Marine biologists want moving pictures of the animals that gather round bait in the deepest trenches. Hired deep-diving vehicles are beyond their budgets. They need a free-fall deep-sea camera lander: it goes over the side of a modest ship, sinks by itself, films with its own light, drops its ballast and floats up to be found. The crew have one small crane, a crowded deck and a van. Between dives they must charge it, switch it and fetch the film without breaking any pressure seal. Afloat, it must report its position by satellite and be visible from the ship.

This is a mid-priced instrument: cost matters, but losing one matters more. The maker is a small marine-equipment firm with machining, fabrication and electronics assembly, and it can call on the usual trade suppliers for casting, moulding, forming, printing, rubber, coatings and catalogue subsea parts.

| Need | Target or limit |
|---|---|
| Volume | 6 a year |
| Depth | 8,000 m (800 bar) |
| Travel each way | 3 h at most |
| Ballast | 25 kg, hung from a ring of 10 mm bar |
| Return | on acoustic command from 8,000 m, after a set time, or when power runs low |
| Lit filming between charges | at least 20 h |
| Recharge | 14 h at most |
| Camera (given) | 72 x 63 x 131 mm, 0.46 kg, 1/4-20 socket in its base |
| Aim | level to at least 20° down, set before the dive |
| Crane load | 1,100 N in line; 660 N sideways while being upended |
| Largest single item, on its deck supports | 2.3 m long, 0.6 m wide |
| Mass without ballast | 100 kg |

**Design reasoning**

**Lift decides everything**

At 8,000 m every hollow thing carries 80 MPa, and whatever goes down must still float when the ballast has gone. I start with the housings.

A titanium tube for the camera, 110 mm bore and about 10 mm wall, weighs roughly 7 kg with its ends and displaces about 4 kg of water. It sinks by 3 kg and still needs a window. A glass sphere 330 mm outside and 296 inside displaces 19.3 kg and weighs 2 x 5.84 = 11.7 kg, so it lifts 7.6 kgf and is its own window. The stress at its inner face is 1.5 x 80 x 165³/(165³ − 148³) = 430 MPa, all compression, which is how glass likes to work. I buy the hemispheres ground and drilled.

A 432 mm sphere would lift more, but it adds 102 mm to everything round it. The deck stands would go from 504 to 606 mm wide, past the limit.

I use four spheres: camera, lamp, transponder and surface beacon. Together they lift 30 kgf bare. With contents and wet frame I estimate 7.6 kgf left to rise with. Moving the transponder into the lamp's sphere would save a sphere and take away all of that. Camera and lamp stay apart anyway, 485 mm between centres, so that the beam doesn't light the particles in front of the lenses.

**Three in a row, one on a rope**

Two protected spheres side by side are 2 x 452 = 904 mm wide, so they go in a row. In the sea the row stands upright over its ballast, with camera and lamp looking out sideways. A fourth in the row would bring the length from 1,933 to 2,368 mm, also over the limit. The beacon therefore floats by itself on 5 m of nylon rope with a 1 m marker rod. A steel weight low in its glass keeps the antennas uppermost.

The frame is a ladder of two 55 x 25 x 3 channels in 6063-T6, welded. Stainless rails of the same size would cost 5.4 kgf more in water, most of the reserve. Aluminium next to stainless fittings needs a guard, so a 250 g zinc anode sits inside the foot bar. A folded 3 mm deck plate ties the rails together and seats the spheres.

The crane pulls at the head. Lander, beacon and ballast, without the stands, make (85 + 25) x 9.81 = 1,080 N, which is the 1,100 N case. The U-bolt's legs stand 84 mm apart. If the head bar's ends gave completely, each leg's 550 N at 168 mm from the rail would make 92 N m, or 58 MPa at the bolt holes of a 6 mm channel, away from the welds. With the ends held by the gussets, the welded toes see 550 x 123 x 207/330 = 42 N m, 25 MPa, where the metal yields at about 55. The same moment goes on into the rails about their weak axis, so a 3 mm plate boxes each rail for 170 mm from the bar. The boxes stay open at both ends to flood and drain.

Upending is harder on the eye: 660 x 47/2 = 15.5 N m in each leg. In 12 mm bar that gives about 165 MPa at the thread root, and annealed 316 yields near 205. That is a thin margin, though the load already includes doubling for heave, and nobody should stand near a load hung on it. So the eye is of 16 mm bar with M16 threads: 165 x (9.85/13.55)³ = 63 MPa. It costs 0.25 kgf of lift, and its wider bolt holes see 58 MPa instead of 56. The model that follows has nothing yet to win back lift: thinner or opened-out chassis and deck plates must be drawn before release.

**Letting go**

A release motor inside a sphere needs a shaft through the pressure wall; even a 10 mm shaft is pushed in with 6.3 kN. Instead a stainless wire corrodes away when the transponder makes it an anode in sea water. Hung straight on the wire, the ballast would load it with 250 N. I put a lever between them. The ring presses 260 N on a 15° ramp, 28.7 mm from the pivot: 7.5 N m, held by the wire at 137 mm with 54 N. The wire can be about a fifth of the section and burns through sooner. When it parts, the ballast itself swings the lever open. The pivot is a loose stainless pin in an acetal bush, so there is nothing to seize or grease. The wire comes as a plug-in link and is changed on deck.

**Hard hats**

Glass on a steel deck needs guarding. Each sphere sits on felt-like pads between two 4 mm HDPE domes, bolted at their flanges. Polyethylene floats, so the hats cost no lift. Forty-eight a year won't pay for an injection mould of this size; vacuum forming does it with one tool, and routing then gives each kind its own windows and flange outline. Four horns on each crown stand up to 26 mm beyond the glass. Camera and lamp look out between them through a 100 x 140 mm slot.

**Inside glass that shrinks**

At depth the inner radius closes by about 430 x 0.8/63,000 x 148 = 0.8 mm. Nothing wide and stiff may be fixed straight to it. A turned PVC ring is bedded in 3 mm of flexible polyurethane, and a 3 mm aluminium chassis screws to the ring. Packs and board go above it; the camera or lamp hangs below in a folded cradle that tilts 0 to 25° and is clamped by hand before closing. No axis has a motor.

The lamp's five packs hold 23.5 Ah. At 0.8 A for twelve LEDs and about 0.1 A for the board they last 26 h; four packs would give 21 h before the cold takes its share. The camera has four packs and a smaller load. Each sphere charges through glass and hat at 2 A, so the lamp needs 23.5/2 = 11.8 h plus the tail. A magnet works a latching reed switch, and the film is read by the camera's wireless card.

Camera and lamp must start together. A cable would mean two more holes in loaded glass, and sea water stops 2.4 GHz within centimetres. A solid PVC rod, 60 mm across, between two rubber plugs pressed on the glass keeps the water out of the radio's path. It lifts out, so either sphere comes off alone.

**Cables**

Only the transponder sphere has cable connectors, of two and three pins, so the release and transducer leads cannot be swapped. The release cable follows one rail to an in-line plug, then splits into two locked plugs of opposite gender, clipped on both sides. Inside, the leads make service loops, so that the chassis can hang 180 mm below its seat while they are plugged in.

**Making and service**

Six a year points to laser-cut and folded sheet, sawn channel, turned parts and catalogue fittings. The frame is welded first: mitres, boxing plates, gussets, foot bar, deck. Each sphere is built on the bench, evacuated, taped and bolted into its hats; all but the beacon are then lowered into the deck. Rod, transducer, release and cables follow. The two stands are loose and stay aboard.

**Check**

- Volume: met; no process needs more than six sets a year.
- Depth: to be tested under pressure, sphere by sphere, with connectors and switch fitted.
- Travel: to be tested. With 7.6 kgf (75 N) of lift, 0.24 m² of frontal area (lander and beacon) and a drag coefficient of 1, it rises at about 0.8 m/s, 2.9 h, which leaves little slack. Three hours need 6.9 kgf, and small pieces that run 6 kg heavy would leave only about 2. The lander must therefore be weighed in water too, and any shortfall won back with lighter parts. Foam would only add mass, and those 6 kg alone bring the crane's load to (91 + 25) x 9.81 = 1,138 N, past the 1,100. Going down, 25 kg of steel weighs 21.7 kgf in water, so 14.1 kgf pull it under at about 1 m/s, 2.1 h.
- Ballast: the 20 mm slot takes the 10 mm ring. That the wire holds isn't shown: its bare neck must be sized for 54 N with the ship's heave on top. Burn time is to be tested.
- Return: to be tested. All three triggers are left to the transponder's controller, which sees only its own packs; they share one board and one wire, with no second release behind them. A second wire in series, with its own timer and pack, must be added to the model. Range is to be tested both ways; the lander's reply of 188 dB, less about 86 dB over 8,000 m, reaches the ship at 102 dB.
- Filming: 26 h nominal from the lamp's packs; to be tested cold, and with the camera's memory card, whose capacity I haven't settled and must work out for 20 h.
- Recharge: 11.8 h plus the tail, if every sphere has its own charger at the same time; to be tested.
- Camera: met; its 72 mm goes into the 80 mm cradle on a 1/4-20 screw, and its corners stay within 146 mm of the sphere's centre at every tilt, inside the 147 mm left at depth.
- Aim: met, 0 to 25° against 20°, but a new angle means opening the sphere. The picture's edges in the slot are to be tested at both ends.
- Crane: to be weighed and proof-loaded. The 16 mm eye takes the sideways pull at 63 MPa, under a third of its yield, but the estimated 1,080 N in line is only 2% inside the limit, and 91 kg would pass it, so the plates must be lightened first.
- Size: met, 1.93 m long (2.03 m with the lever open) and 0.50 m wide, against 2.3 and 0.6 m.
- Mass: not shown. I estimate 85 kg, or some 91 if the small pieces run heavy, and the stands add about 8: 93 to 99 kg against 100. Every piece is to be summed and weighed.
- Sealed between dives: met for charging and switching, both through the glass. Film is still open: the time it takes to read a full card by radio must be worked out, then tested.
- Satellite and sighting: to be tested. I estimate the antennas only 45 mm above calm water, so waves will interrupt them; the beacon must be lightened to float higher, or the modem shown to send between waves. The ship sees orange hats and a bare rod; a flag and a light must be added to the model.
- Cost: not costed; parts and labour must be priced.

The small reserve stays open. One flooded sphere loses up to 13.9 kgf, more than the 7.6 I have, and the lander stays down. Surviving that takes 6.3 kgf more lift, but a fifth sphere's 11.7 kg of glass would pass the crane's limit and, with the stands, the 100 kg, so the buyer must be asked whether both limits can rise.

design.py (build123d, millimetres) builds the pieces and their assembly, and ends with product, the parts list, where each made piece names the folder of its shop programs. Its other words: bodies: what moves as one, the first standing still; joins: how the copies of a body hold; joints: a tree, each at 0 in the pose drawn; holds_by: the pair that keeps a setting, or hand, or load; stops: copies that meet at the end of a range; cables: drawn only; order: each copy with the way it comes from, and how far; show: about six seconds of the product at work; slack: loose by nature, but captive; yearly: how many are made in a year; spec: the ratings, loads, sizes and flows of such a product; tools: tool points with their payload. Part 1 of 3:

FILE: design.py
"""Free-fall deep-sea camera lander on its deck stands. y runs from the release toward the head."""

from functools import cache
from math import acos, atan2, cos, degrees, hypot, radians, sin, sqrt, tan

from build123d import *


# Frame
FRAME_W, END_Y, RAIL_Z = 470, 870, 212
RAIL_H, RAIL_W, RAIL_T = 55, 25, 3
MID_Z, RAIL_IN = RAIL_Z + RAIL_H / 2, FRAME_W / 2 - RAIL_W
BAIT_PIVOT_Y, BAIT_PIVOT_D = -755, 13  # for the bait arm, which is rigged with the sinker at the ship's rail and is off while the frame lies on its stands
FOOT_T, FOOT_BEND, FOOT_GAP, FOOT_W, FOOT_DEPTH, FOOT_EAR = 4, 5, 0.2, 476, 45, 72  # ears short enough to clear the punch
RAIL_START = -END_Y + FOOT_T + FOOT_BEND
HEAD_T = 6  # the head bar carries the lifting eye, and has a heavier wall than the rails
GUSSET = 45
BOXING_L, BOXING_PLAY = 170, 0.4  # closes each rail from the head bar to beyond the deck's cross bar
DECK_T, DECK_BEND, DECK_W, DECK_ENDS, DECK_DROP, SEAT_D = 3, 4, 464, (-715, 712), 57, 388  # seats under the hats
DECK_Z = RAIL_Z + RAIL_H + DECK_T
DECK_NOTCH, DECK_NOTCH_R, CROSS_BAR_W = 170, 4, 26
BAR_TIE_X, BAR_TIE, BAR_TIE_HEAD = 57, (4.8, 1.2), (5, 6, 8)
EYE_WIRE, EYE_R, EYE_OUT, EYE_IN, EYE_THREAD = 16, 42, 23, 33, 54
ANODE, ANODE_AT, ANODE_PITCH, ANODE_TAP = (80, 25, 18), (130, 28), 50, 14  # zinc, inside the foot bar
HOLE = {3: 3.4, 4: 4.5, 5: 5.5, 6: 6.6, 8: 9, 16: 17.5}
PITCH = {3: 0.5, 4: 0.7, 5: 0.8, 6: 1, 8: 1.25, 16: 2}
WASHER = {4: (4.3, 9, 0.8), 5: (5.3, 10, 1), 6: (6.4, 12, 1.6), 8: (8.4, 16, 1.6), 16: (17, 30, 3)}
CLINCH_D, STANDOFF_D, STUD_D = 6.4, 4.2, 4

# Deck stands
STAND_Y, STAND_L, STAND_W, STAND_T, STAND_BEND = (-452, 470), 340, 504, 1.5, 1.5
SOLE, SOLE_T, CUSHION_T, CUSHION_W = 55, 6, 5, 44
LEDGE_Z = RAIL_Z - CUSHION_T
POST_H, POST_W, POST_GUSSET = LEDGE_Z - STAND_T - SOLE_T, 50, (25, 35)
LIP_L, LIP_H, STAND_WINDOW, STAND_WINDOW_Z = 280, 238, (240, 135, 20), 122
LEDGE_W, LEDGE_DROP, TIE_H, TIE_W = 53, 18, 50, 35  # ledges under the rails

# Hard hats
HAT_R, HAT_T = 185, 4
ROOT_R, ROOT_DRAFT, ROOT_BLEND = 188, 20, 5
CROWN_Z, CROWN_BASE, CROWN_DRAFT, CROWN_R, HORN_REACH, HORN_W, HORN_BLEND = 191, 155, 25, 48, 74, 14, 24
DISH_R, DISH_SLOPE, CROWN_EDGE = 39, 40, 7
GROOVE_R, GROOVE_DEPTH, ARCH_EL, ARCH_SIZE, ARCH_TURN = 10, 3.5, 39, 28, 69
FLANGE_R, FLANGE_CORNER, FLANGE_BLEND = 226, 259, 45
BOLT_R, CORNER_BOLT, BOLT_LENGTH, BOLT_POCKET = 215, 170, 35, 19
EAR_R, EAR_TIP, EAR_HOLE_R, EAR_HOLE_D, EAR_AZ = 290, 22, 270, (16, HOLE[8]), (-135, -45)
VENT_D, VENT_EL = 28, 16
PEEP, PEEP_EL, BEACON_PEEP_EL = (48, 52, 3.5), 15, 34  # the corners keep the cutter's radius
LENS_W, LENS_TOP, LENS_BOTTOM, LENS_TIP, LENS_EL = 134, 26, -35, -14, 56
OUTLOOK, OUTLOOK_EL = (100, 140, 20), 80  # window for camera and lamp, between the horns that guard the glass
SPHERE_Y, EQUATOR_Z = (-480, 5, 440), DECK_Z + HAT_T
FLANGE_TRIM = (SPHERE_Y[2] - SPHERE_Y[1]) / 2 - 0.5  # where the lamp and transponder flanges meet
BEACON_AT, BEACON_TURN = (12, 1376, CROWN_Z), 45

# Glass spheres and their fittings
GLASS_R, GLASS_IN, RIM_CHAMFERS = 165, 148, (0.5, 0.3)
BUTYL, VINYL = (20, 1.5), (38, 0.6)
PAD, PAD_EL, PAD_EL_BEACON = (70, 44), 36, 52
PORT_SEAT, PORT_HOLE, PORT_D, PORT_H, PORT_FLATS, PORT_STEM, PORT_THREAD, PORT_BORE = 164.4, 5.2, 26, 14, 22, 25, 9, 2.3
PORT_FLAT_H, PORT_EDGE, PLUG_TAP, PLUG_MOUTH = 6, 0.5, 9.5, (6.4, 2)
PLUG_D, PLUG_H, PLUG_M, PLUG_SHANK, PLUG_RUN_OUT = 20, 5, 6, 8, 1.5
PLUG_KEY, PLUG_KEY_DEPTH, PLUG_CHIP_ROOM = 4, 3, 0.5  # ISO 2936 hexagon key
SEAL, PLUG_SEAL, SEAL_GROOVE = (18, 2), (10, 2), (2.8, 1.5)
STEM_D, STEM_PITCH, STEM_L = 11.11, 1.27, 38  # 7/16-20 UNF bulkhead stem
BULKHEAD_SEAT, BULKHEAD_HOLE, BULKHEAD_EL, BULKHEAD_COLLAR = 164, 12, 55, 6
STEM_SLEEVE = (11.2, 11.8, 15.8)  # keeps the thread off the glass; 800 bar closes the hole by 0.16, and the sleeve has 0.29 of play
CONNECTOR_L, CONNECTOR_H, CONNECTOR_W = 46, 20, (26, 30)  # two pins for the release, three for the transducer
SWITCH = (22, 10)
ADAPTER_D, ADAPTER_T, ADAPTER_BORE, SEAT_WASHER_D, SEAT_WASHER_T, SEAT_WASHER_BORE = 34, 4, 11.3, 25, 4, 11.5
STEEL_WASHER_T, DISC_SPRING_H, STEM_NUT = 1.6, 1.8, (17.5, 6.4)
RING_Z, RING_H, RING_IN, RING_OUT, RING_SCREW_R, RING_SCREWS = 12, 15, 122, (144.5, 142.5), 132, 6
CHASSIS_R, CHASSIS_T, LEAD_HOLE, LEAD_HOLE_Y = 140, 3, 16, 106
CHASSIS_Z, CHASSIS_SLOT, CHASSIS_SLOT_X = RING_Z - CHASSIS_T, (90, 24), 98
PUCKS = {"coil": (120, 6), "antenna": (30, 4), "gauge": (34, 14), "gps": (36, 8), "modem": (56, 20), "reed": (22, 6)}
DESICCANT, DESICCANT_Y = (60, 36, 12), -106
ANTENNA_EL, GAUGE_EL, COIL_LEAD_EL = 19, 20, 24
LOOP_R, LOOP_LEVELS = 54, (112, 116, 120, 124, 128)  # the leads' service loops, above the board
GPS_SPOT, MODEM_SPOT = (34, 20), (56, 26)  # azimuth and elevation, at the top of the cap that stands out of the sea
TRIM, TRIM_EDGE, TRIM_BOND, TRIM_SPOT = (120, 30), 1, 3, (214, -30)  # rights the beacon with 2.4 N m, and floats it with the antennas uppermost

# Batteries and boards
PACK, PACKS, PACK_PAD, PACK_SQUEEZE = (32, 130, 45), (4, 5, 2, 2), (26, 110, 5), 1.5
TRAY_T, TRAY_BEND, TRAY_PLAY, TRAY_FOOT, TRAY_TAB = 1.5, 1.5, 3, 88, (100, 24)
PACK_Z = PACK_PAD[2] - PACK_SQUEEZE
TRAY_H = PACK[2] + 2 * PACK_Z
TRAY_STUDS = [(x, y) for x in (-18, 18) for y in (-80, 80)]
TRAY_SLOT_Z, TRAY_SLOT_H = TRAY_H / 2, 14
BOARD, BOARD_T, BOARD_CORNER, BOARD_HOLE, STANDOFF_H = (72, 116), 1.6, 3, 3.2, 10
BOARD_SCREWS = [(x, y) for x in (-23, 23) for y in (-53, 53)]
BOARD_Z = RING_Z + TRAY_H + STANDOFF_H
PACK_SOCKETS = {n: [(12 * (i - (n - 1) / 2), -43) for i in range(n)] for n in (2, 5)}
LOAD_SOCKET, COIL_SOCKET, REED_SOCKET, RADIO_SOCKET = (0, 50), (-30, -22), (30, -22), (28, 22)
WET_SOCKETS = ((-29, 22), (29, -10))

# Camera and lamp on their tilt cradles
CAMERA, CAMERA_BACK, TRIPOD_Z = (71.5, 63, 131), -6, -80
LENS_BASE, TRIPOD_D, TRIPOD_DEPTH, TRIPOD_AT = 21, 6.35, 5.5, Vector(0, -CAMERA[1] / 2, CAMERA_BACK - TRIPOD_Z)
PIVOT_Z, PIVOT_HOLE, TILT, CLAMP_R = -20, 5.3, 25, 28
TILT_T, TILT_BEND, CRADLE_IN, CRADLE_Z, CRADLE_TOP = 2, 2, 40, (-8, -112), 16
CHEEK_X = CRADLE_IN + TILT_T + WASHER[5][2]
CHEEK_W, CHEEK_FOOT, CHEEK_STUD = 50, 26, (61, 16)
CRADLE_HOLES = (TRIPOD_Z, -102)
SPREADER, SPREADER_Z, FIN_DEPTH, FIN_GAP, FIN_PITCH, FIN_FIRST, FINS = (72, 63, 42), -114, 28, 6.5, 9.5, 10.5, 3
LED_BOARD, LED_SOCKET, LED_TAP, SPREADER_TAP, THERMAL_PAD_T = (70, 61), (0, 25), 8, 12, 0.5
LED_PITCH, LED_MIDDLE, LED_STRINGS, STRING_LEDS = 10.5, 4, 3, 4
LED_ROWS = [[((k - (STRING_LEDS - 1) / 2) * LED_PITCH, LED_MIDDLE + (n - (LED_STRINGS - 1) / 2) * LED_PITCH) for k in range(STRING_LEDS)] for n in range(LED_STRINGS)]
OPTIC, OPTIC_PLATE, OPTIC_LEG, OPTIC_NOSE, OPTIC_POCKET = (10, 6.5), 1, 2, (6.5, 0.8), (5.2, 3)  # 10 mm square lens for an XP-G
LED_SCREWS = [(x, y) for x in (-30, 30) for y in (-26, 26)]

# Radio link
LINK_Y, LINK_RISE, LINK_D, LINK_L, LINK_TIP_D = (SPHERE_Y[0] + SPHERE_Y[1]) / 2, 48, 60, 112, 54
LINK_SQUEEZE, LINK_GRIP, LINK_LEAD_IN = 2, 1, (5, 2.5)  # rubber plugs in the hats
LINK_Z = EQUATOR_Z + LINK_RISE
LINK_BASE, LINK_BASE_SCREW, LINK_BASE_TAP = (204, 28, LINK_Z - LINK_D / 2 - DECK_Z), 85, 15
LINK_BASE_EDGE = 3
SADDLE_W, SADDLE_WALL, SADDLE_FOOT, SADDLE_SCREW, SADDLE_GAP = 22, 5, (60, 7), 49, 0.3

# Transducer
MOUNT_X, MOUNT_Y, MOUNT, MOUNT_T = -158, 700, (128, 126, 14), 4
MOUNT_RISE, MOUNT_BORE, MOUNT_SCREW_R, MOUNT_SCREWS, MOUNT_DISC = 64, 46, 35, 6, (96, 3)
STAYS = ((106, 112), (34, 52))
TRANSDUCER_D, TRANSDUCER_RIM, TRANSDUCER_L, TRANSDUCER_TAP, GLAND_L = 114, 132, 88, 14, 52

# Ballast release, about the lever's pivot
PIVOT_X, PIVOT_OUT, OPEN = 17, 66, 91
CLEVIS_W, CLEVIS_L, CLEVIS_GAP, JAW_T, RING_SLOT, RING_OUT_Y, THROAT = 60, 120, 12, 5, 20, -22, 12.3
CLEVIS_SCREWS, CLEVIS_TAP, WELD_LAND = (-18, 18), 14, 7
LEVER_T, LEVER_L, LEVER_W, HUB_R, HOOK_R, HOOK_T, HOOK_TIP = 10, 147, 32, 12, 8, 12, 14  # hook, pin and bush between the jaws
HOOK_RAMP, SINKER_RING = 15, 10  # the ramp sheds the ring against a friction of 0.9
PIN_D, PIN_PLAY, PIN_HEAD, PIN_FLOAT, PIN_TIP, PIN_GROOVE = 8, 0.04, (14, 3), 0.8, 9, (7, 1.1)
PIN_GRIP = CLEVIS_GAP + 2 * JAW_T + PIN_FLOAT
BUSH_D, BUSH_GRIP, BUSH_BORE, BUSH_L, BUSH_EDGE = 12, 0.09, 8.25, 11.2, 0.4
BLOCK_X, BLOCK, BLOCK_SCREWS, BLOCK_TAP = -92, (80, PIVOT_OUT - HUB_R, 16), (-30, 10), 14
BLOCK_Z = MID_Z + LEVER_T / 2 - BLOCK[2] / 2
BURN_X, BURN_EYES, BURN_NECK, BURN_EYE_T, TERMINAL_TAP = -120, (34, 70), 52, 2, 10  # burn link
BURN_BODY, BURN_BOOT, BURN_BOOT_Z = (14, 10), (5, 16), 7.5  # moulded over the wire's joint with its lead
LUG_RING, LUG_BARREL, LUG_NECK, LUG_SCREW, LUG_AZ = (8, 1), (6, 16), 5, 2, 45  # moulded over the end of the cathode's lead
RELEASE_LEAD_D, LEAD_PLUG, LEAD_PLUG_GAP, LEAD_NOSE, LEAD_LOCK = 3, (6, 40), 12, (4.5, 6), (9, 12)
FOOT_CLIP_AT, LEAD_AZ, LEAD_PLUG_BACK = (-76, -833), -60, 48  # the leads are gripped under the foot bar's upper flange
CATHODE_X, CATHODE, CATHODE_SCREWS = -82, (50, 40, 2), [(x, y) for x in (-16, 16) for y in (-11, 11)]
GROMMET_X, GROMMET_HOLE = -41, 14

# Cable fittings, beacon rigging
INLINE_X, INLINE_D, INLINE_L, CABLE_D = -215, 20, 140, 8
INLINE_LOCK, INLINE_LOCK_AT, INLINE_FLUTES, INLINE_RIBS = (22, 34), 9, (10, 3), (3, 6)
CLIPS, CLIP_REACH, CLIP_W, CLIP_T = ((-214, 222), (-214, -684)), 20, 12, 1
ROD_R, ROD_D, ROD_L, ROD_BELOW = 236, 10, 1000, 355
HOLDER, HOLDER_TAB, WRAP_AT, WRAP_L, WRAP_T = (14, 280, 4), 28, 110, 50, 0.6
ROPE_D, ROPE_COIL_AT, ROPE_COIL_R, ROPE_TURNS = 8, (-260, 795), 125, 4.75  # the beacon's 5 m tether, coiled under the transducer's corner
SHACKLE_WIRE, SHACKLE_EYE, SHACKLE_PLAY, LONG_SHACKLE, SHORT_SHACKLE = 6, 13, 0.3, (14, 70), (11, 30)
BAG = [(15, 222, 322, 10, 12), (40, 223, 327, 36, 50), (75, 226, 331, 50, 65), (115, 228, 331, 64, 70), (155, 216, 314, 72, 54), (195, 216, 305, 82, 46), (230, 232, 305, 70, 29), (255, 256, 308, 26, 8)]

UP = (Align.CENTER, Align.CENTER, Align.MIN)
DOWN = (Align.CENTER, Align.CENTER, Align.MAX)
CUT = Mode.SUBTRACT


def polar(r, az, el=0):
    return Vector(r * cos(radians(el)) * cos(radians(az)), r * cos(radians(el)) * sin(radians(az)), r * sin(radians(el)))


def radial(az, el, r=0):
    """A place on a sphere's radius: z points outward, y toward the upper pole."""
    return Location(Plane(polar(r, az, el), x_dir=polar(1, az + 90), z_dir=polar(1, az, el)))


def strip(thickness, bend, *points):
    """The section of a bent sheet, along its mid line."""
    with BuildSketch() as section:
        with BuildLine():
            FilletPolyline(*points, radius=bend + thickness / 2)
        trace(line_width=thickness)
    return section.sketch


def turned(*points):
    """A body of revolution about z through (radius, z) points."""
    with BuildPart() as p:
        with BuildSketch(Plane.XZ):
            Polygon(*points, align=None)
        revolve(axis=Axis.Z)
    return p.part


def both_sides(points):
    return [*points, *((-x, y) for x, y in reversed(points))]


# ---------------------------------------------------------------- frame


def channel(x0, x1, wall):
    """Rail section along x: back on z = 0, flanges toward +z."""
    with BuildPart() as p:
        with BuildSketch(Plane.YZ.offset(x0)):
            Rectangle(RAIL_H, RAIL_W, align=(Align.CENTER, Align.MIN))
            with Locations((0, wall)):
                Rectangle(RAIL_H - 2 * wall, RAIL_W, align=(Align.CENTER, Align.MIN), mode=CUT)
        extrude(amount=x1 - x0)
    return p.part


def make_side_rail():
    with BuildPart() as p:
        add(channel(RAIL_START, END_Y, RAIL_T))
        split(bisect_by=Plane((END_Y, 0, 0), z_dir=(-1, 0, -1)))
        with Locations((BAIT_PIVOT_Y, 0)):
            Hole(BAIT_PIVOT_D / 2)
    return p.part


def make_head_bar():
    with BuildPart() as p:
        add(channel(-FRAME_W / 2, FRAME_W / 2, HEAD_T))
        for side in (-1, 1):
            split(bisect_by=Plane((side * FRAME_W / 2, 0, 0), z_dir=(-side, 0, -1)))
        with Locations((-EYE_R, 0), (EYE_R, 0)):
            Hole(HOLE[EYE_WIRE] / 2)
    return p.part


def make_boxing_plate():
    """Stands on a rail's lower flange, flush with the tips. Both ends of the box stay open, so that it floods and drains."""
    with BuildPart() as p:
        with BuildSketch():
            Rectangle(BOXING_L, RAIL_H - 2 * RAIL_T - BOXING_PLAY, align=(Align.CENTER, Align.MIN))
        extrude(amount=RAIL_T)
    return p.part


ANODE_SCREWS = [(side * ANODE_PITCH / 2, 0) for side in (-1, 1)]


def make_zinc_anode():
    """Cast round two steel inserts; it stands on z = 0."""
    with BuildPart() as p:
        add(slab(*ANODE, 5))
        fillet(p.edges().group_by(Axis.Z)[-1], 3)
        with Locations(*ANODE_SCREWS):
            Cylinder(3, ANODE_TAP, align=UP, mode=CUT)
    return p.part


FOOT_CLIP_SCREW = Vector(FOOT_CLIP_AT) + polar(CLIP_REACH, LEAD_AZ - 90)


def make_foot_bar():
    """Wraps the rail ends. Its outer face is z = 0, and its flanges rise along z."""
    flange = RAIL_H / 2 + FOOT_GAP + FOOT_T / 2
    ear = FOOT_W / 2 - RAIL_W
    with BuildPart() as p:
        section = strip(FOOT_T, FOOT_BEND, (-flange, FOOT_EAR), (-flange, FOOT_T / 2), (flange, FOOT_T / 2), (flange, FOOT_EAR))
        extrude(Plane.YZ * section, FOOT_W / 2, both=True)
        with BuildSketch(Plane.XZ):
            Polygon(*both_sides([(ear - RAIL_W, FOOT_DEPTH), (ear, FOOT_DEPTH + RAIL_W), (ear, FOOT_EAR)]), align=None)
        extrude(amount=RAIL_H, both=True, mode=CUT)
        with Locations(*[(x, 0) for x in CLEVIS_SCREWS]):
            Hole(HOLE[6] / 2)
        with Locations(*[(BLOCK_X + x, MID_Z - BLOCK_Z) for x in BLOCK_SCREWS]):
            Hole(HOLE[5] / 2)
        with Locations((GROMMET_X, 0)):
            Hole(GROMMET_HOLE / 2)
        with BuildSketch(Plane.XZ):
            with Locations(ANODE_AT), Locations(*ANODE_SCREWS):
                Circle(HOLE[6] / 2)
        extrude(amount=-RAIL_H, mode=CUT)
        with BuildSketch(Plane.XZ):
            with Locations((FOOT_CLIP_SCREW.X, FOOT_CLIP_SCREW.Y + END_Y)):
                Circle(HOLE[5] / 2)
        extrude(amount=RAIL_H, mode=CUT)
    return p.part


def make_corner_gusset():
    with BuildPart() as p:
        with BuildSketch():
            Polygon((0, 0), (GUSSET, 0), (GUSSET, RAIL_T), (RAIL_T, GUSSET), (0, GUSSET), align=None)
        extrude(amount=RAIL_T)
    return p.part


RING_BOLTS = [polar(BOLT_R, az) for az in range(0, 360, 30) if az % 90]
CORNER_BOLTS = [Vector(x * CORNER_BOLT, y * CORNER_BOLT) for x in (-1, 1) for y in (-1, 1)]
CLIP_SCREWS = [(x + CLIP_REACH, y) for x, y in (*CLIPS, (INLINE_X, LINK_Y))]


def make_deck_plate():
    """Its top is z = 0. Both ends fold down between the rails as cross bars."""
    y0, y1 = DECK_ENDS[0] + DECK_T / 2, DECK_ENDS[1] - DECK_T / 2
    wing = DECK_ENDS[1] - DECK_ENDS[0] - 2 * (DECK_T + DECK_BEND + 2)
    with BuildPart() as p:
        section = strip(DECK_T, DECK_BEND, (y0, -DECK_DROP), (y0, -DECK_T / 2), (y1, -DECK_T / 2), (y1, -DECK_DROP))
        extrude(Plane.YZ * section, RAIL_IN - 0.5, both=True)
        with Locations((0, sum(DECK_ENDS) / 2)):
            Box(DECK_W, wing, DECK_T, align=DOWN)
        with BuildSketch():
            with Locations(*[(0, y) for y in SPHERE_Y]):
                Circle(SEAT_D / 2)
                with Locations(*RING_BOLTS):
                    Circle(BOLT_POCKET / 2)  # clears the heads of the hat bolts
                with Locations(*CORNER_BOLTS):
                    Circle(HOLE[8] / 2)
            with Locations((0, DECK_ENDS[1] - CROSS_BAR_W)):
                RectangleRounded(DECK_NOTCH, SEAT_D / 2, DECK_NOTCH_R, align=(Align.CENTER, Align.MAX))
            with Locations((-LINK_BASE_SCREW, LINK_Y), (LINK_BASE_SCREW, LINK_Y)):
                Circle(HOLE[6] / 2)
            with Locations(*CLIP_SCREWS):
                Circle(HOLE[5] / 2)
        extrude(amount=-DECK_T, mode=CUT)
    return p.part


MOUNT_HOLES = [polar(MOUNT_SCREW_R, 90 + 360 / MOUNT_SCREWS * i) for i in range(MOUNT_SCREWS)]


def make_transducer_plate():
    with BuildPart() as p:
        with BuildSketch() as s:
            Rectangle(*MOUNT[:2], align=(Align.CENTER, Align.MIN))
            fillet(s.vertices().group_by(Axis.Y)[-1], MOUNT[2])
            with Locations((0, MOUNT_RISE)):
                Circle(MOUNT_BORE / 2, mode=CUT)
                with Locations(*MOUNT_HOLES):
                    Circle(HOLE[6] / 2, mode=CUT)
        extrude(amount=MOUNT_T)
    return p.part


def make_transducer_disc():
    """Lies behind the plate, under the heads of the transducer's screws."""
    with BuildPart() as p:
        with BuildSketch():
            Circle(MOUNT_DISC[0] / 2)
            Circle(MOUNT_BORE / 2, mode=CUT)
            with Locations(*MOUNT_HOLES):
                Circle(HOLE[6] / 2, mode=CUT)
        extrude(amount=MOUNT_DISC[1])
    return p.part


def stay(length, height):
    with BuildPart() as p:
        with BuildSketch():
            Polygon((0, 0), (length, 0), (length, MOUNT_T), (MOUNT_T, height), (0, height), align=None)
        extrude(amount=MOUNT_T)
    return p.part


def make_outer_stay():
    return stay(*STAYS[0])


def make_inner_stay():
    return stay(*STAYS[1])


def make_lifting_eye():
    with BuildPart() as p:
        with BuildLine() as path:
            Line((EYE_R, -EYE_IN), (EYE_R, EYE_OUT))
            CenterArc((0, EYE_OUT), EYE_R, 0, 180)
            Line((-EYE_R, EYE_OUT), (-EYE_R, -EYE_IN))
        with BuildSketch(Plane((EYE_R, -EYE_IN, 0), z_dir=(0, 1, 0))):
            Circle(EYE_WIRE / 2)
        sweep(path=path.line)
    return p.part


# ---------------------------------------------------------------- deck stands


def make_stand_side():
    """The outer face is z = 0 and y is up; two posts and the sill fold inward along z."""
    t, fold, half = STAND_T, STAND_T + STAND_BEND, STAND_L / 2
    reach = POST_W + POST_GUSSET[0]
    with BuildPart() as p:
        section = strip(t, STAND_BEND, (t / 2 - half, reach), (t / 2 - half, t / 2), (half - t / 2, t / 2), (half - t / 2, reach))
        extrude(Plane.XZ * section, POST_H, dir=(0, 1, 0))
        with BuildSketch(Plane.YZ):
            Polygon((2 * fold, 0), (POST_H, 0), (POST_H, POST_W), (TIE_H + POST_GUSSET[1], POST_W), (TIE_H + t, reach), (TIE_H, reach), (TIE_H, TIE_H - fold), (2 * fold, fold), align=None)
        extrude(amount=half, both=True, mode=Mode.INTERSECT)
        sill = strip(t, STAND_BEND, (t / 2, POST_W), (t / 2, t / 2), (POST_W, t / 2))
        extrude(Plane.YZ * sill, half - TIE_W - 0.2, both=True)
        with BuildSketch() as lip:
            with Locations((0, POST_H)):
                Rectangle(LIP_L, LIP_H - POST_H, align=(Align.CENTER, Align.MIN))
            fillet(lip.vertices().group_by(Axis.Y)[-1], 6)
        extrude(amount=t)
        with BuildSketch():
            with Locations((0, STAND_WINDOW_Z)):
                RectangleRounded(*STAND_WINDOW)
        extrude(amount=t, mode=CUT)
    return p.part


def make_stand_tie():
    """A channel between two sides, mitred against their posts; outer face on z = 0, y up."""
    t, fold, half = STAND_T, STAND_T + STAND_BEND, STAND_W / 2
    with BuildPart() as p:
        section = strip(t, STAND_BEND, (t / 2, TIE_W), (t / 2, t / 2), (TIE_H - t / 2, t / 2), (TIE_H - t / 2, TIE_W))
        extrude(Plane.YZ * section, half, both=True)
        with BuildSketch():
            shoulder = TIE_H - 2 * fold
            Polygon(*both_sides([(half - fold, 0), (half - fold, 2 * fold - 0.2), (half - shoulder + fold - 0.2, shoulder), (half - TIE_H + fold, shoulder), (half - TIE_H + fold, TIE_H)]), align=None)
        extrude(amount=TIE_W, mode=Mode.INTERSECT)
    return p.part


def make_stand_ledge():
    t = STAND_T
    with BuildPart() as p:
        section = strip(t, STAND_BEND, (0, -t / 2), (LEDGE_W - t / 2, -t / 2), (LEDGE_W - t / 2, -LEDGE_DROP))
        extrude(Plane.YZ * section, STAND_L / 2, both=True)
    return p.part


def slab(length, width, thickness, corner):
    with BuildPart() as p:
        with BuildSketch():
            RectangleRounded(length, width, corner)
        extrude(amount=thickness)
    return p.part


def make_stand_cushion():
    return slab(STAND_L, CUSHION_W, CUSHION_T, 3)


def make_stand_sole():
    return slab(SOLE, SOLE, SOLE_T, 4)


# ---------------------------------------------------------------- hard hats


def crown_outline(grow):
    with BuildSketch() as s:
        Circle(CROWN_R + grow)
        for turn in (0, 90):
            SlotOverall(2 * (HORN_REACH + grow), HORN_W + 2 * grow, rotation=turn)
        fillet(s.vertices().filter_by(lambda v: abs(hypot(v.X, v.Y) - CROWN_R - grow) < 0.01), HORN_BLEND - grow)
    return s.sketch.rotate(Axis.Z, 45)


def crown(inset):
    """The ring and four horns on which a hat stands."""
    top, grow = CROWN_Z - inset, -inset * tan(radians(90 - CROWN_DRAFT) / 2)
    dish, deep = DISH_R + inset * tan(radians(DISH_SLOPE) / 2), 20
    with BuildPart() as p:
        flare = (top - CROWN_BASE) * tan(radians(CROWN_DRAFT))
        loft([Pos(0, 0, top) * crown_outline(grow), Pos(0, 0, CROWN_BASE) * crown_outline(grow + flare)], ruled=True)
        with Locations((0, 0, top)):
            Cone(dish - deep / tan(radians(DISH_SLOPE)), dish, deep, align=DOWN, mode=CUT)
        fillet(p.edges().group_by(Axis.Z)[-1], CROWN_EDGE - inset)
    return p.part


def arch_groove(inset):
    """The stiffening bead round one of the dome's four panels."""
    hub, apex = polar(1, 0, ARCH_EL), polar(HAT_R + GROOVE_R - GROOVE_DEPTH, 0, ARCH_EL + ARCH_SIZE)
    knees = {side: apex.rotate(Axis((0, 0, 0), hub), side * ARCH_TURN) for side in (-1, 1)}
    with BuildPart() as p:
        with BuildLine() as arch:
            ThreePointArc(knees[-1], apex, knees[1])
            for side, knee in knees.items():
                leg = Axis((0, 0, 0), knee.cross(hub.cross(knee) * side))
                ThreePointArc(knee, knee.rotate(leg, 25), knee.rotate(leg, 50))
        path = Wire(arch.edges())
        with BuildSketch(Plane(path @ 0, x_dir=path @ 0, z_dir=path % 0)):
            Circle(GROOVE_R + inset)
        sweep(path=path)
    return p.part


@cache
def hat_form(inset):
    """The solid under the hat's outer face (inset 0), or under its inner face: the forming tool."""
    r, floor = HAT_R - inset, HAT_T - inset
    groove, top = arch_groove(inset), crown(inset)
    on_dome = lambda e: abs((e @ 0.5).length - r) < 0.01
    with BuildPart() as p:
        Sphere(r, arc_size1=0, align=None, rotation=(0, 0, 45))
        with PolarLocations(0, 4):
            add(groove, mode=CUT)
        fillet([e for e in p.edges().filter_by(on_dome) if (e @ 0.5).Z > 1 and abs(abs((e @ 0.3).X) - abs((e @ 0.3).Y)) > 0.01], HAT_T + 2 - inset)
        add(top)
        fillet([e for e in p.edges(Select.NEW).filter_by(on_dome) if hypot((e @ 0.5).X, (e @ 0.5).Y) > DISH_R], 3)
        foot, rim, rise = ROOT_R - inset * tan(radians(90 - ROOT_DRAFT) / 2), EAR_R + 10 + inset, 30
        with BuildSketch(Plane.XZ) as root:
            Polygon((0, floor - 9), (rim, floor - 9), (rim, floor), (foot, floor), (foot - rise * tan(radians(ROOT_DRAFT)), floor + rise), (0, floor + rise), align=None)
            fillet(root.vertices().sort_by_distance((foot, floor))[0], ROOT_BLEND + inset)
        revolve(axis=Axis.Z)
    return p.part


@cache
def hat_shell():
    with BuildPart() as p:
        add(hat_form(0))
        add(hat_form(HAT_T), mode=CUT)
    return p.part


def square_flange(trim=0):
    """Four bowed sides; trim is the side, +1 or -1 in y, that is cut straight."""
    corner = (FLANGE_CORNER - FLANGE_BLEND) / sqrt(2)
    bow = (corner**2 + (FLANGE_R - corner) ** 2 - FLANGE_BLEND**2) / (2 * (FLANGE_R - corner - FLANGE_BLEND))
    with BuildSketch() as s:
        for az in range(0, 360, 90):
            with Locations(polar(FLANGE_R - bow, az)):
                Circle(bow, mode=Mode.INTERSECT if az else Mode.ADD)
        fillet(s.vertices().filter_by(lambda v: abs(abs(v.X) - abs(v.Y)) < 1), FLANGE_BLEND)
        if trim:
            with Locations((0, trim * (FLANGE_TRIM + 10))):
                Rectangle(FRAME_W, 20, mode=CUT)
    return s.sketch


def eared_flange():
    """Round, with one ear for the tether and one for the marker rod."""
    lean = degrees(acos((FLANGE_R - EAR_TIP) / (EAR_R - EAR_TIP)))
    with BuildSketch() as s:
        with BuildLine():
            for az, following in zip(EAR_AZ, (EAR_AZ[1], EAR_AZ[0] + 360)):
                hub = polar(EAR_R - EAR_TIP, az)
                CenterArc(hub, EAR_TIP, az - lean, 2 * lean)
                for side in (-lean, lean):
                    Line(hub + polar(EAR_TIP, az + side), polar(FLANGE_R, az + side))
                CenterArc((0, 0), FLANGE_R, az + lean, following - az - 2 * lean)
        make_face()
    return s.sketch


def opening(kind):
    """A window in a hat, seen along the way it is cut."""
    with BuildSketch() as s:
        if kind == "vent":
            Circle(VENT_D / 2)
        elif kind == "outlook":
            RectangleRounded(*OUTLOOK)
        elif kind == "link":
            with Locations((0, LINK_RISE)):
                Circle((LINK_TIP_D - LINK_GRIP) / 2)
        elif kind == "peep":
            RectangleRounded(*PEEP)
        else:
            tips = (-LENS_W / 2, LENS_TIP), (LENS_W / 2, LENS_TIP)
            with BuildLine():
                ThreePointArc(tips[0], (0, LENS_TOP), tips[1])
                ThreePointArc(tips[1], (0, LENS_BOTTOM), tips[0])
            make_face()
            fillet(s.vertices(), 10)
    return s.sketch


def vents(*sides):
    return [("vent", 0, 90), *(("vent", az, VENT_EL) for az in sides)]


HATS = {  # the trimmed side, and each window with its azimuth and elevation
    "camera": (0, [*vents(180), ("peep", 270, PEEP_EL), ("link", 90, 0)]),
    "lamp": (1, [*vents(0, 90, 180), ("link", 270, 0)]),
    "transponder": (-1, [*vents(0, 90, 180, 270), *(("lens", az, LENS_EL) for az in (0, 90, 180))]),
    "window": (1, [("outlook", 270, OUTLOOK_EL)]),
    "back": (-1, vents(0, 90, 180, 270)),
    "beacon": (0, [*vents(0, 180, 270), ("peep", 90, BEACON_PEEP_EL)]),
    "keel": (0, vents(0, 90, 180, 270)),
}
EARED = {"beacon": 1, "keel": -1}  # the keel hat lies upside down, so its ears change places


def hat_outline(kind):
    return eared_flange() if kind in EARED else square_flange(HATS[kind][0])


def hat_holes(kind):
    ring = [(polar(BOLT_R, az), HOLE[8]) for az in range(0, 360, 30) if HATS[kind][0] * sin(radians(az)) < 0.99]
    if kind in EARED:
        return ring + [(polar(EAR_HOLE_R, az), d) for az, d in zip(EAR_AZ, EAR_HOLE_D[:: EARED[kind]])]
    return ring + [(at, HOLE[8]) for at in CORNER_BOLTS]


def hard_hat(kind):
    shell, outline = hat_shell(), hat_outline(kind)
    windows = [radial(az, el, HAT_R - 80) * opening(name) for name, az, el in HATS[kind][1]]
    with BuildPart() as p:
        extrude(outline, HAT_R + 20, both=True)
        add(shell, mode=Mode.INTERSECT)
        with BuildSketch():
            for at, d in hat_holes(kind):
                with Locations(at):
                    Circle(d / 2)
        extrude(amount=2 * HAT_T, both=True, mode=CUT)
        for window in windows:
            extrude(window, 100, mode=CUT)
    return p.part


def make_camera_hat():
    return hard_hat("camera")


def make_lamp_hat():
    return hard_hat("lamp")


def make_transponder_hat():
    return hard_hat("transponder")


def make_window_hat():
    return hard_hat("window")


def make_back_hat():
    return hard_hat("back")


def make_beacon_hat():
    return hard_hat("beacon")


def make_keel_hat():
    return hard_hat("keel")


# ---------------------------------------------------------------- glass spheres and their fittings


def hemisphere(port=False, bulkheads=()):
    """Pressed borosilicate glass, ground at the rim, drilled and spot-faced by its maker."""
    outer, inner = RIM_CHAMFERS
    with BuildPart() as p:
        with BuildSketch(Plane.XZ) as s:
            Circle(GLASS_R)
            Circle(GLASS_IN, mode=CUT)
            Rectangle(GLASS_R, GLASS_R, align=Align.MIN, mode=Mode.INTERSECT)
            chamfer(s.vertices().sort_by_distance((GLASS_R, 0))[0], outer)
            chamfer(s.vertices().sort_by_distance((GLASS_IN, 0))[0], inner)
        revolve(axis=Axis.Z)
        if port:
            Cylinder(PORT_HOLE / 2, GLASS_R + 1, align=UP, mode=CUT)
            Cylinder(WASHER[5][1] / 2 + 1, GLASS_IN + 0.1, align=UP, mode=CUT)
            with Locations((0, 0, PORT_SEAT)):
                Cylinder(PORT_D, 5, align=UP, mode=CUT)
        for az, el in bulkheads:
            with Locations(radial(az, el, BULKHEAD_SEAT)):
                Cylinder(BULKHEAD_HOLE / 2, 30, align=DOWN, mode=CUT)
                Cylinder(ADAPTER_D, 5, align=UP, mode=CUT)
    return p.part


CONNECTOR_SPOTS, SWITCH_SPOT = ((0, BULKHEAD_EL), (180, BULKHEAD_EL)), (270, VENT_EL)


def make_lower_glass():
    return hemisphere()


def make_upper_glass():
    return hemisphere(True)


def make_transponder_glass():
    return hemisphere(True, CONNECTOR_SPOTS)


def make_beacon_glass():
    return hemisphere(True, [SWITCH_SPOT])


def seam_band(under, width, thickness):
    with BuildPart() as p:
        with BuildSketch(Plane.XZ):
            Circle(under + thickness)
            Circle(under, mode=CUT)
            Rectangle(2 * GLASS_R, width, align=(Align.MIN, Align.CENTER), mode=Mode.INTERSECT)
        revolve(axis=Axis.Z)
    return p.part


def make_butyl_tape():
    return seam_band(GLASS_R, *BUTYL)


def make_vinyl_tape():
    """Three turns, over the butyl and down onto the glass at each side."""
    with BuildPart() as p:
        add(seam_band(GLASS_R, *VINYL))
        add(seam_band(GLASS_R, BUTYL[0] + 2 * VINYL[1], BUTYL[1] + VINYL[1]))
        add(make_butyl_tape(), mode=CUT)
    return p.part


def make_cushion_pad():
    """As it sits, squeezed between glass and hat; the origin is the sphere's centre."""
    with BuildPart() as p:
        Sphere(HAT_R - HAT_T + 0.5, rotation=(90, 0, 0))
        Sphere(GLASS_R, rotation=(90, 0, 0), mode=CUT)
        Box(*PAD, HAT_R, align=UP, mode=Mode.INTERSECT)
    return p.part


def wall_unit(kind):
    """A unit bedded on the inside of the glass; the origin is the sphere's centre."""
    d, h = PUCKS[kind]
    with BuildPart() as p:
        with Locations((0, 0, GLASS_IN - h)):
            Cylinder(d / 2, h + 1, align=UP)
        Sphere(GLASS_IN, mode=Mode.INTERSECT)
    return p.part


def make_charging_coil():
    """Litz wire on a dished ferrite sheet, bedded on the inside of the glass; the origin is the sphere's centre."""
    d, h = PUCKS["coil"]
    with BuildPart() as p:
        Sphere(GLASS_IN, rotation=(90, 0, 0))
        Sphere(GLASS_IN - h, rotation=(90, 0, 0), mode=CUT)
        Cylinder(d / 2, GLASS_R, align=UP, mode=Mode.INTERSECT)
    return p.part


def seal_groove(ring):
    """Face groove for an O-ring of 2 mm cord, with a wall on each side, sunk above z = 0."""
    r, (w, h) = sum(ring) / 2, SEAL_GROOVE
    return turned((r - w / 2, 0), (r + w / 2, 0), (r + w / 2, h), (r - w / 2, h))


def make_vacuum_port():
    """z = 0 bears on the glass; the M5 stem points inward. Its nut takes 1.2 N m, and a spanner on the flats holds it while nut or screw is turned."""
    stem, tip = 2.5, -PORT_STEM
    with BuildPart() as p:
        add(turned((0, tip), (stem - 0.6, tip), (stem, tip + 0.6), (stem, 0), (PORT_D / 2, 0), (PORT_D / 2, PORT_H - PORT_EDGE), (PORT_D / 2 - PORT_EDGE, PORT_H), (0, PORT_H)))
        add(seal_groove(SEAL), mode=CUT)
        with Locations((0, 0, PORT_H - SEAL_GROOVE[1])):
            add(seal_groove(PLUG_SEAL), mode=CUT)
        with Locations((0, 0, PORT_H)):
            Hole(PORT_BORE / 2)
            Cylinder(PLUG_M / 2, PLUG_TAP, align=DOWN, mode=CUT)
            Cylinder(PLUG_MOUTH[0] / 2, PLUG_MOUTH[1], align=DOWN, mode=CUT)
            with GridLocations(PORT_FLATS + 6, 0, 2, 1):
                Box(6, PORT_D, PORT_FLAT_H, align=DOWN, mode=CUT)
    return p.part


def make_port_screw():
    """Its head seats metal to metal on both sides of the port's groove, so the O-ring finds no gap; the M6 shank points to -z.
    The thread runs out without a relief, takes PTFE anti-seize paste, and is tightened to 2 N m, a third of what yields it."""
    shank, tip, lead, r = PLUG_M / 2, -PLUG_SHANK, 0.7, PLUG_D / 2
    with BuildPart() as p:
        add(turned((0, tip), (shank - lead, tip), (shank, tip + lead), (shank, 0), (r, 0), (r, PLUG_H - PORT_EDGE), (r - PORT_EDGE, PLUG_H), (0, PLUG_H)))
        with Locations((0, 0, PLUG_H)):
            Hole(PLUG_KEY / 2, PLUG_KEY_DEPTH + PLUG_CHIP_ROOM)
        with BuildSketch(Plane.XY.offset(PLUG_H)):
            RegularPolygon(PLUG_KEY / 2, 6, major_radius=False)
        extrude(amount=-PLUG_KEY_DEPTH, mode=CUT)
    return p.part


def make_bulkhead_adapter():
    """Spreads a stem's load on the glass, and carries the O-ring against it."""
    with BuildPart() as p:
        Cylinder(ADAPTER_D / 2, ADAPTER_T, align=UP)
        chamfer(p.edges().filter_by(GeomType.CIRCLE), 0.4)
        Hole(ADAPTER_BORE / 2)
        add(seal_groove(SEAL), mode=CUT)
    return p.part


def make_seat_washer():
    """Crowned to the inside of the glass; the crown's summit is z = 0."""
    with BuildPart() as p:
        Cylinder(SEAT_WASHER_D / 2, SEAT_WASHER_T, align=DOWN)
        with Locations((0, 0, -GLASS_IN)):
            Sphere(GLASS_IN, mode=Mode.INTERSECT)
        Hole(SEAT_WASHER_BORE / 2)
    return p.part


def wet_connector(width):
    """Low-profile wet connector with its mated plug; the cable leaves along +x."""
    with BuildPart() as p:
        Cylinder(STEM_D / 2, STEM_L, align=DOWN)
        Cylinder(width / 2 - 1, BULKHEAD_COLLAR, align=UP)
        with Locations((0, 0, BULKHEAD_COLLAR)):
            Box(CONNECTOR_L, width, CONNECTOR_H, align=UP)
        fillet(p.edges().group_by(Axis.Z)[-1], 5)
    return p.part


def make_bulkhead_connector():
    """The release's outlet, with two pins."""
    return wet_connector(CONNECTOR_W[0])


def make_transducer_connector():
    """Three pins in a wider body: neither cable's plug enters the other's outlet."""
    return wet_connector(CONNECTOR_W[1])


def make_pressure_switch():
    with BuildPart() as p:
        Cylinder(SWITCH[0] / 2, SWITCH[1], align=UP)
        chamfer(p.edges().group_by(Axis.Z)[-1], 1)
        Cylinder(STEM_D / 2, STEM_L, align=DOWN)
    return p.part


def make_disc_spring():
    inner, outer, t = 6.1, 11.5, 1.25
    return turned((inner, 0), (outer, DISC_SPRING_H - t), (outer, DISC_SPRING_H), (inner, t))


def make_mounting_ring():
    with BuildPart() as p:
        add(turned((RING_IN, 0), (RING_OUT[0], 0), (RING_OUT[1], RING_H), (RING_IN, RING_H)))
        with PolarLocations(RING_SCREW_R, RING_SCREWS):
            Hole(2)
    return p.part


def make_ring_bond():
    """The flexible bead that lets the glass shrink round the ring; the origin is the sphere's centre."""
    with BuildPart() as p:
        add(turned((RING_OUT[0], RING_Z), (GLASS_R, RING_Z), (GLASS_R, RING_Z + RING_H), (RING_OUT[1], RING_Z + RING_H)))
        Sphere(GLASS_IN, mode=Mode.INTERSECT)
    return p.part


def make_trim_weight():
    """Crowned to the inside of the glass; the crown's summit is z = 0."""
    with BuildPart() as p:
        Cylinder(TRIM[0] / 2, TRIM[1], align=DOWN)
        chamfer(p.edges().group_by(Axis.Z)[0], TRIM_EDGE)
        with Locations((0, 0, TRIM_BOND - GLASS_IN)):
            Sphere(GLASS_IN - TRIM_BOND, mode=Mode.INTERSECT)
    return p.part


def make_weight_bond():
    """The flexible bed that lets the glass shrink round the weight; the origin is the sphere's centre."""
    with BuildPart() as p:
        Sphere(GLASS_IN)
        Sphere(GLASS_IN - TRIM_BOND, mode=CUT)
        Cylinder(TRIM[0] / 2, GLASS_R, align=UP, mode=Mode.INTERSECT)
    return p.part


CHEEK_STUDS = [(x * CHEEK_STUD[0], y * CHEEK_STUD[1]) for x in (-1, 1) for y in (-1, 1)]


def make_chassis_plate():
    with BuildPart() as p:
        with BuildSketch():
            Circle(CHASSIS_R)
            with PolarLocations(RING_SCREW_R, RING_SCREWS):
                Circle(HOLE[4] / 2, mode=CUT)
            with Locations(*TRAY_STUDS, *CHEEK_STUDS):
                Circle(STUD_D / 2, mode=CUT)
            with Locations((0, LEAD_HOLE_Y)):
                Circle(LEAD_HOLE / 2, mode=CUT)
            with GridLocations(2 * CHASSIS_SLOT_X, 0, 2, 1):
                SlotOverall(*CHASSIS_SLOT, rotation=90, mode=CUT)
        extrude(amount=CHASSIS_T)
    return p.part


def battery_tray(packs):
    """Straddles the packs and carries the board; its feet stand on z = 0."""
    t, fold = TRAY_T, TRAY_T + TRAY_BEND
    x, y, top = packs * PACK[0] / 2 + TRAY_PLAY + t / 2, PACK[1] / 2 + TRAY_PLAY + t / 2, TRAY_H + t / 2
    with BuildPart() as p:
        arch = strip(t, TRAY_BEND, *both_sides([(TRAY_FOOT, t / 2), (y, t / 2), (y, top)]))
        extrude(Plane.YZ * arch, x - fold - t / 2, both=True)
        tabs = strip(t, TRAY_BEND, (-x, top - TRAY_TAB[1]), (-x, top), (x, top), (x, top - TRAY_TAB[1]))
        extrude(Plane.XZ * tabs, TRAY_TAB[0] / 2, both=True)
        with Locations(*TRAY_STUDS):
            Cylinder(HOLE[4] / 2, t, align=UP, mode=CUT)
        with Locations(*[(*at, TRAY_H) for at in BOARD_SCREWS]):
            Cylinder(STANDOFF_D / 2, t, align=UP, mode=CUT)
        with BuildSketch(Plane.XZ):
            with Locations((0, TRAY_SLOT_Z)):
                SlotOverall((packs - 1) * PACK[0] + TRAY_SLOT_H, TRAY_SLOT_H)
        extrude(amount=TRAY_FOOT, mode=CUT)
    return p.part


def make_camera_tray():
    return battery_tray(PACKS[0])


def make_lamp_tray():
    return battery_tray(PACKS[1])


def make_twin_tray():
    return battery_tray(PACKS[2])


def make_pack_pad():
    return slab(*PACK_PAD, 3)


def block(x, y, z, edge):
    """The case of a bought unit, standing on z = 0."""
    with BuildPart() as p:
        Box(x, y, z, align=UP)
        fillet(p.edges(), edge)
    return p.part


def circuit_board(size, screws, thickness=BOARD_T):
    with BuildPart() as p:
        with BuildSketch():
            RectangleRounded(*size, BOARD_CORNER)
            with Locations(*screws):
                Circle(BOARD_HOLE / 2, mode=CUT)
        extrude(amount=thickness)
    return p.part


def make_timer_board():
    return circuit_board(BOARD, BOARD_SCREWS)


def make_transponder_board():
    return circuit_board(BOARD, BOARD_SCREWS)


def make_beacon_board():
    return circuit_board(BOARD, BOARD_SCREWS)


def make_led_board():
    return circuit_board(LED_BOARD, LED_SCREWS)


def make_thermal_pad():
    return circuit_board(LED_BOARD, LED_SCREWS, THERMAL_PAD_T)


# ---------------------------------------------------------------- camera and lamp

CLAMP_AT = (CLAMP_R * sin(radians(TILT / 2)), PIVOT_Z - CLAMP_R * cos(radians(TILT / 2)))

def make_tilt_cheek():
    """Hangs under the chassis, on the +x side; the origin is the sphere's centre."""
    x, top, low = CHEEK_X + TILT_T / 2, CHASSIS_Z - TILT_T / 2, PIVOT_Z - CLAMP_R - 12
    with BuildPart() as p:
        section = strip(TILT_T, TILT_BEND, (x, low), (x, top), (x + CHEEK_FOOT, top))
        extrude(Plane.XZ * section, CHEEK_W / 2, both=True)
        fillet(p.edges().filter_by(Axis.X).group_by(Axis.Z)[0], 10)
        with Locations(*[(*at, top) for at in CHEEK_STUDS if at[0] > 0]):
            Cylinder(HOLE[4] / 2, 2 * TILT_T, mode=CUT)
        with BuildSketch(Plane.YZ.offset(CHEEK_X)):
            with Locations((0, PIVOT_Z)):
                Circle(PIVOT_HOLE / 2)
                SlotArc(Edge.make_circle(CLAMP_R, start_angle=270 - TILT / 2, end_angle=270 + TILT / 2), PIVOT_HOLE)
        extrude(amount=TILT_T, mode=CUT)
    return p.part


def make_tilt_cradle():
    """Carries the camera or the lamp on its web; the origin is the sphere's centre."""
    x, y = CRADLE_IN + TILT_T / 2, -CAMERA[1] / 2 - TILT_T / 2
    with BuildPart() as p:
        section = strip(TILT_T, TILT_BEND, (-x, CRADLE_TOP), (-x, y), (x, y), (x, CRADLE_TOP))
        extrude(Plane.XY.offset(CRADLE_Z[1]) * section, CRADLE_Z[0] - CRADLE_Z[1], dir=(0, 0, 1))
        fillet(p.edges().filter_by(Axis.X).group_by(Axis.Y)[-1], 8)
        with BuildSketch(Plane.YZ):
            with Locations((0, PIVOT_Z), CLAMP_AT):
                Circle(CLINCH_D / 2)
        extrude(amount=CHEEK_X, both=True, mode=CUT)
        with BuildSketch(Plane.XZ):
            with Locations(*[(0, z) for z in CRADLE_HOLES]):
                Circle(HOLE[6] / 2)  # also passes the 1/4-20 tripod screw
        extrude(amount=CAMERA[1], mode=CUT)
    return p.part


def make_camcorder():
    """Twin-lens camcorder looking along z, its back on z = 0 and its base toward -y."""
    with BuildPart() as p:
        with BuildSketch():
            RectangleRounded(*CAMERA[:2], 12)
        extrude(amount=CAMERA[2])
        fillet(p.edges().group_by(Axis.Z)[-1], 4)
        with Locations((-LENS_BASE / 2, 0, CAMERA[2]), (LENS_BASE / 2, 0, CAMERA[2])):
            Cone(7, 10, 4, align=DOWN, mode=CUT)
        with Locations(Plane(TRIPOD_AT, z_dir=(0, 1, 0))):
            Cylinder(TRIPOD_D / 2, TRIPOD_DEPTH, align=UP, mode=CUT)  # ISO 1222 tripod socket, 1/4-20
    return p.part


FIN_SLOTS = [side * (FIN_FIRST + k * FIN_PITCH) for side in (-1, 1) for k in range(FINS)]


def make_heat_spreader():
    """The LED board lies on z = 0; the middle rib takes the cradle's screws."""
    with BuildPart() as p:
        Box(*SPREADER, align=UP)
        fillet(p.edges().filter_by(Axis.Z), 1)
        with Locations(*[(x, 0, SPREADER[2]) for x in FIN_SLOTS]):
            Box(FIN_GAP, SPREADER[1], FIN_DEPTH, align=DOWN, mode=CUT)
        with Locations(*LED_SCREWS):
            Cylinder(1.5, LED_TAP, align=UP, mode=CUT)
        with Locations(*[Plane((0, -SPREADER[1] / 2, z - SPREADER_Z), z_dir=(0, 1, 0)) for z in CRADLE_HOLES]):
            Cylinder(3, SPREADER_TAP, align=UP, mode=CUT)
    return p.part


def make_led_lens():
    """A total-reflection cone under a frosted plate; its four legs stand on the board, and the LED lies in its pocket."""
    side, height = OPTIC
    with BuildPart() as p:
        with Locations((0, 0, height)):
            Box(side, side, OPTIC_PLATE, align=DOWN)
        with Locations((0, 0, OPTIC_NOSE[1])):
            Cone(OPTIC_NOSE[0] / 2, side / 2 - 0.1, height - OPTIC_PLATE - OPTIC_NOSE[1], align=UP)
        with GridLocations(side - OPTIC_LEG, side - OPTIC_LEG, 2, 2):
            Box(OPTIC_LEG, OPTIC_LEG, height, align=UP)
        Cylinder(OPTIC_POCKET[0] / 2, OPTIC_POCKET[1], align=UP, mode=CUT)
    return p.part


# ---------------------------------------------------------------- radio link


def make_link_rod():
    """Solid plastic: it keeps the sea water out of the radio's path. Greased, it is pushed down between the two cushions, and lifts out again."""
    r, half = LINK_D / 2, LINK_L / 2
    side = [(0, half), (r - LINK_LEAD_IN[0], half), (r, half - LINK_LEAD_IN[1])]
    return turned(*side, *((x, -z) for x, z in reversed(side)))


def make_link_cushion():
    """A soft, solid plug in the hat's wall; the rod bears on z = 0 and presses the hollow face on the glass."""
    centre = (0, -LINK_RISE, SPHERE_Y[1] - LINK_Y - LINK_L / 2)
    with BuildPart() as p:
        Cylinder(LINK_TIP_D / 2, LINK_TIP_D, align=UP)
        with Locations(centre):
            Sphere(GLASS_R - LINK_SQUEEZE, rotation=(0, 90, 0), mode=CUT)
    return p.part


def make_link_base():
    length, width, height = LINK_BASE
    with BuildPart() as p:
        with BuildSketch(Plane.YZ):
            RectangleRounded(width, height, LINK_BASE_EDGE, align=(Align.CENTER, Align.MIN))
        extrude(amount=length / 2, both=True)
        with GridLocations(2 * LINK_BASE_SCREW, 0, 2, 1):
            Cylinder(3, LINK_BASE_TAP, align=UP, mode=CUT)
        with Locations((-SADDLE_SCREW, 0, height), (SADDLE_SCREW, 0, height)):
            Cylinder(3, LINK_BASE_TAP, align=DOWN, mode=CUT)
    return p.part


def make_link_saddle():
    """The rod's axis is z; the feet stand a little clear of the base, so that the screws squeeze the rod."""
    r, sole = LINK_D / 2, SADDLE_GAP - LINK_D / 2
    with BuildPart() as p:
        with BuildSketch() as s:
            Circle(r + SADDLE_WALL)
            Rectangle(2 * (r + SADDLE_WALL), -sole, align=(Align.CENTER, Align.MAX))
            with Locations((0, sole)):
                Rectangle(2 * SADDLE_FOOT[0], SADDLE_FOOT[1], align=(Align.CENTER, Align.MIN))
            Circle(r, mode=CUT)
            Rectangle(2 * r, LINK_D, align=(Align.CENTER, Align.MAX), mode=CUT)
            fillet(s.vertices().filter_by(lambda v: abs(v.Y - sole - SADDLE_FOOT[1]) < 0.01 and abs(v.X) < SADDLE_SCREW), 5.5)
        extrude(amount=SADDLE_W)
        with Locations(*[Plane((x, sole, SADDLE_W / 2), z_dir=(0, 1, 0)) for x in (-SADDLE_SCREW, SADDLE_SCREW)]):
            Cylinder(HOLE[6] / 2, SADDLE_FOOT[1], align=UP, mode=CUT)
    return p.part


# ---------------------------------------------------------------- transducer


def make_transducer():
    """Its mounting face is z = 0, and it sounds along +z."""
    r, rim, end = TRANSDUCER_D / 2, TRANSDUCER_RIM / 2, TRANSDUCER_L
    with BuildPart() as p:
        add(turned((0, 0), (r + 4, 0), (r + 4, 10), (r, 10), (r, end - 14), (rim, end - 14), (rim, end), (0, end)))
        fillet(p.edges().group_by(Axis.Z)[-1], 5)
        with Locations(*MOUNT_HOLES):
            Cylinder(3, TRANSDUCER_TAP, align=UP, mode=CUT)
    return p.part


def make_transducer_boot():
    return turned((0, 0), (21, 0), (21, -14), (12, -20), (11, -34), (6, -GLAND_L), (0, -GLAND_L))


# ---------------------------------------------------------------- ballast release


def make_release_jaw():
    """One cheek of the clevis; the origin is the pivot, and the sinker's ring lies in the slot."""
    tip = PIVOT_OUT - CLEVIS_L
    with BuildPart() as p:
        with BuildSketch() as s:
            with Locations((-PIVOT_X, tip)):
                Rectangle(CLEVIS_W, CLEVIS_L - WELD_LAND, align=(Align.CENTER, Align.MIN))
            fillet(s.vertices().group_by(Axis.Y)[0].sort_by(Axis.X)[-1], 16)
            chamfer(s.vertices().group_by(Axis.Y)[0].sort_by(Axis.X)[0], 14)
            with Locations((-PIVOT_X, tip)):
                SlotCenterToCenter(2 * (RING_OUT_Y - tip), RING_SLOT, rotation=90, mode=CUT)
            Circle(PIN_D / 2, mode=CUT)
        extrude(amount=JAW_T)
    return p.part


def make_release_spacer():
    """Welded between the jaws; its front face stops the lever."""
    with BuildPart() as p:
        with Locations((-PIVOT_X, PIVOT_OUT)):
            Box(CLEVIS_W, PIVOT_OUT - THROAT, CLEVIS_GAP, align=(Align.CENTER, Align.MAX, Align.CENTER))
        with Locations(*[Plane((x - PIVOT_X, PIVOT_OUT, 0), z_dir=(0, -1, 0)) for x in CLEVIS_SCREWS]):
            Cylinder(3, CLEVIS_TAP, align=UP, mode=CUT)
    return p.part


HOOK_SEAT = Vector(-PIVOT_X, HUB_R - LEVER_W - HOOK_R)
BURN_POST = (BURN_X - PIVOT_X, PIVOT_OUT - BURN_EYES[1])


def make_release_lever():
    """The sinker's ring lies on the hook's ramp, against the side of the jaws' slot; the burn link holds the long arm."""
    under = HUB_R - LEVER_W
    sole, finger = under - 2 * HOOK_R - HOOK_T, -PIVOT_X - HOOK_TIP
    with BuildPart() as p:
        with BuildSketch() as s:
            Polygon((-LEVER_L, under), (finger, under), (finger, sole), (HUB_R, sole), (HUB_R, HUB_R), (-LEVER_L, HUB_R), align=None)
            for corner, r in (((HUB_R, HUB_R), HUB_R), ((HUB_R, sole), 20), ((finger, sole), 6), ((-LEVER_L, under), 2), ((-LEVER_L, HUB_R), 2)):
                fillet(s.vertices().sort_by_distance(corner)[0], r)
            for ramp in (0, HOOK_RAMP):
                with Locations(HOOK_SEAT - polar(HOOK_TIP, ramp)):
                    SlotCenterToCenter(2 * HOOK_TIP, 2 * HOOK_R, rotation=ramp, mode=CUT)
            Circle(BUSH_D / 2, mode=CUT)
            with Locations(BURN_POST):
                Circle(2, mode=CUT)
        extrude(amount=LEVER_T / 2, both=True)
    return p.part


def make_lever_bush():
    """Longer than the lever is thick: its ends are the thrust faces."""
    r, half = (BUSH_D + BUSH_GRIP) / 2, BUSH_L / 2
    return turned((BUSH_BORE / 2, -half), (r - BUSH_EDGE, -half), (r, BUSH_EDGE - half), (r, half - BUSH_EDGE), (r - BUSH_EDGE, half), (BUSH_BORE / 2, half))


def make_pivot_pin():
    """Its head lies under z = 0."""
    r, head, grip = (PIN_D - PIN_PLAY) / 2, PIN_HEAD[0] / 2, PIN_GRIP
    end = grip + PIN_TIP
    with BuildPart() as p:
        add(turned((0, -PIN_HEAD[1]), (head, -PIN_HEAD[1]), (head, 0), (r, 0), (r, end - 1), (r - 1, end), (0, end)))
        add(turned((PIN_GROOVE[0] / 2, grip), (PIN_D, grip), (PIN_D, grip + PIN_GROOVE[1]), (PIN_GROOVE[0] / 2, grip + PIN_GROOVE[1])), mode=CUT)
    return p.part


BURN_TERMINAL = (BURN_X - BLOCK_X, BLOCK[1] / 2 - BURN_EYES[0])
BLOCK_TERMINALS = [(CATHODE_X - BLOCK_X + x, y) for x, y in CATHODE_SCREWS]
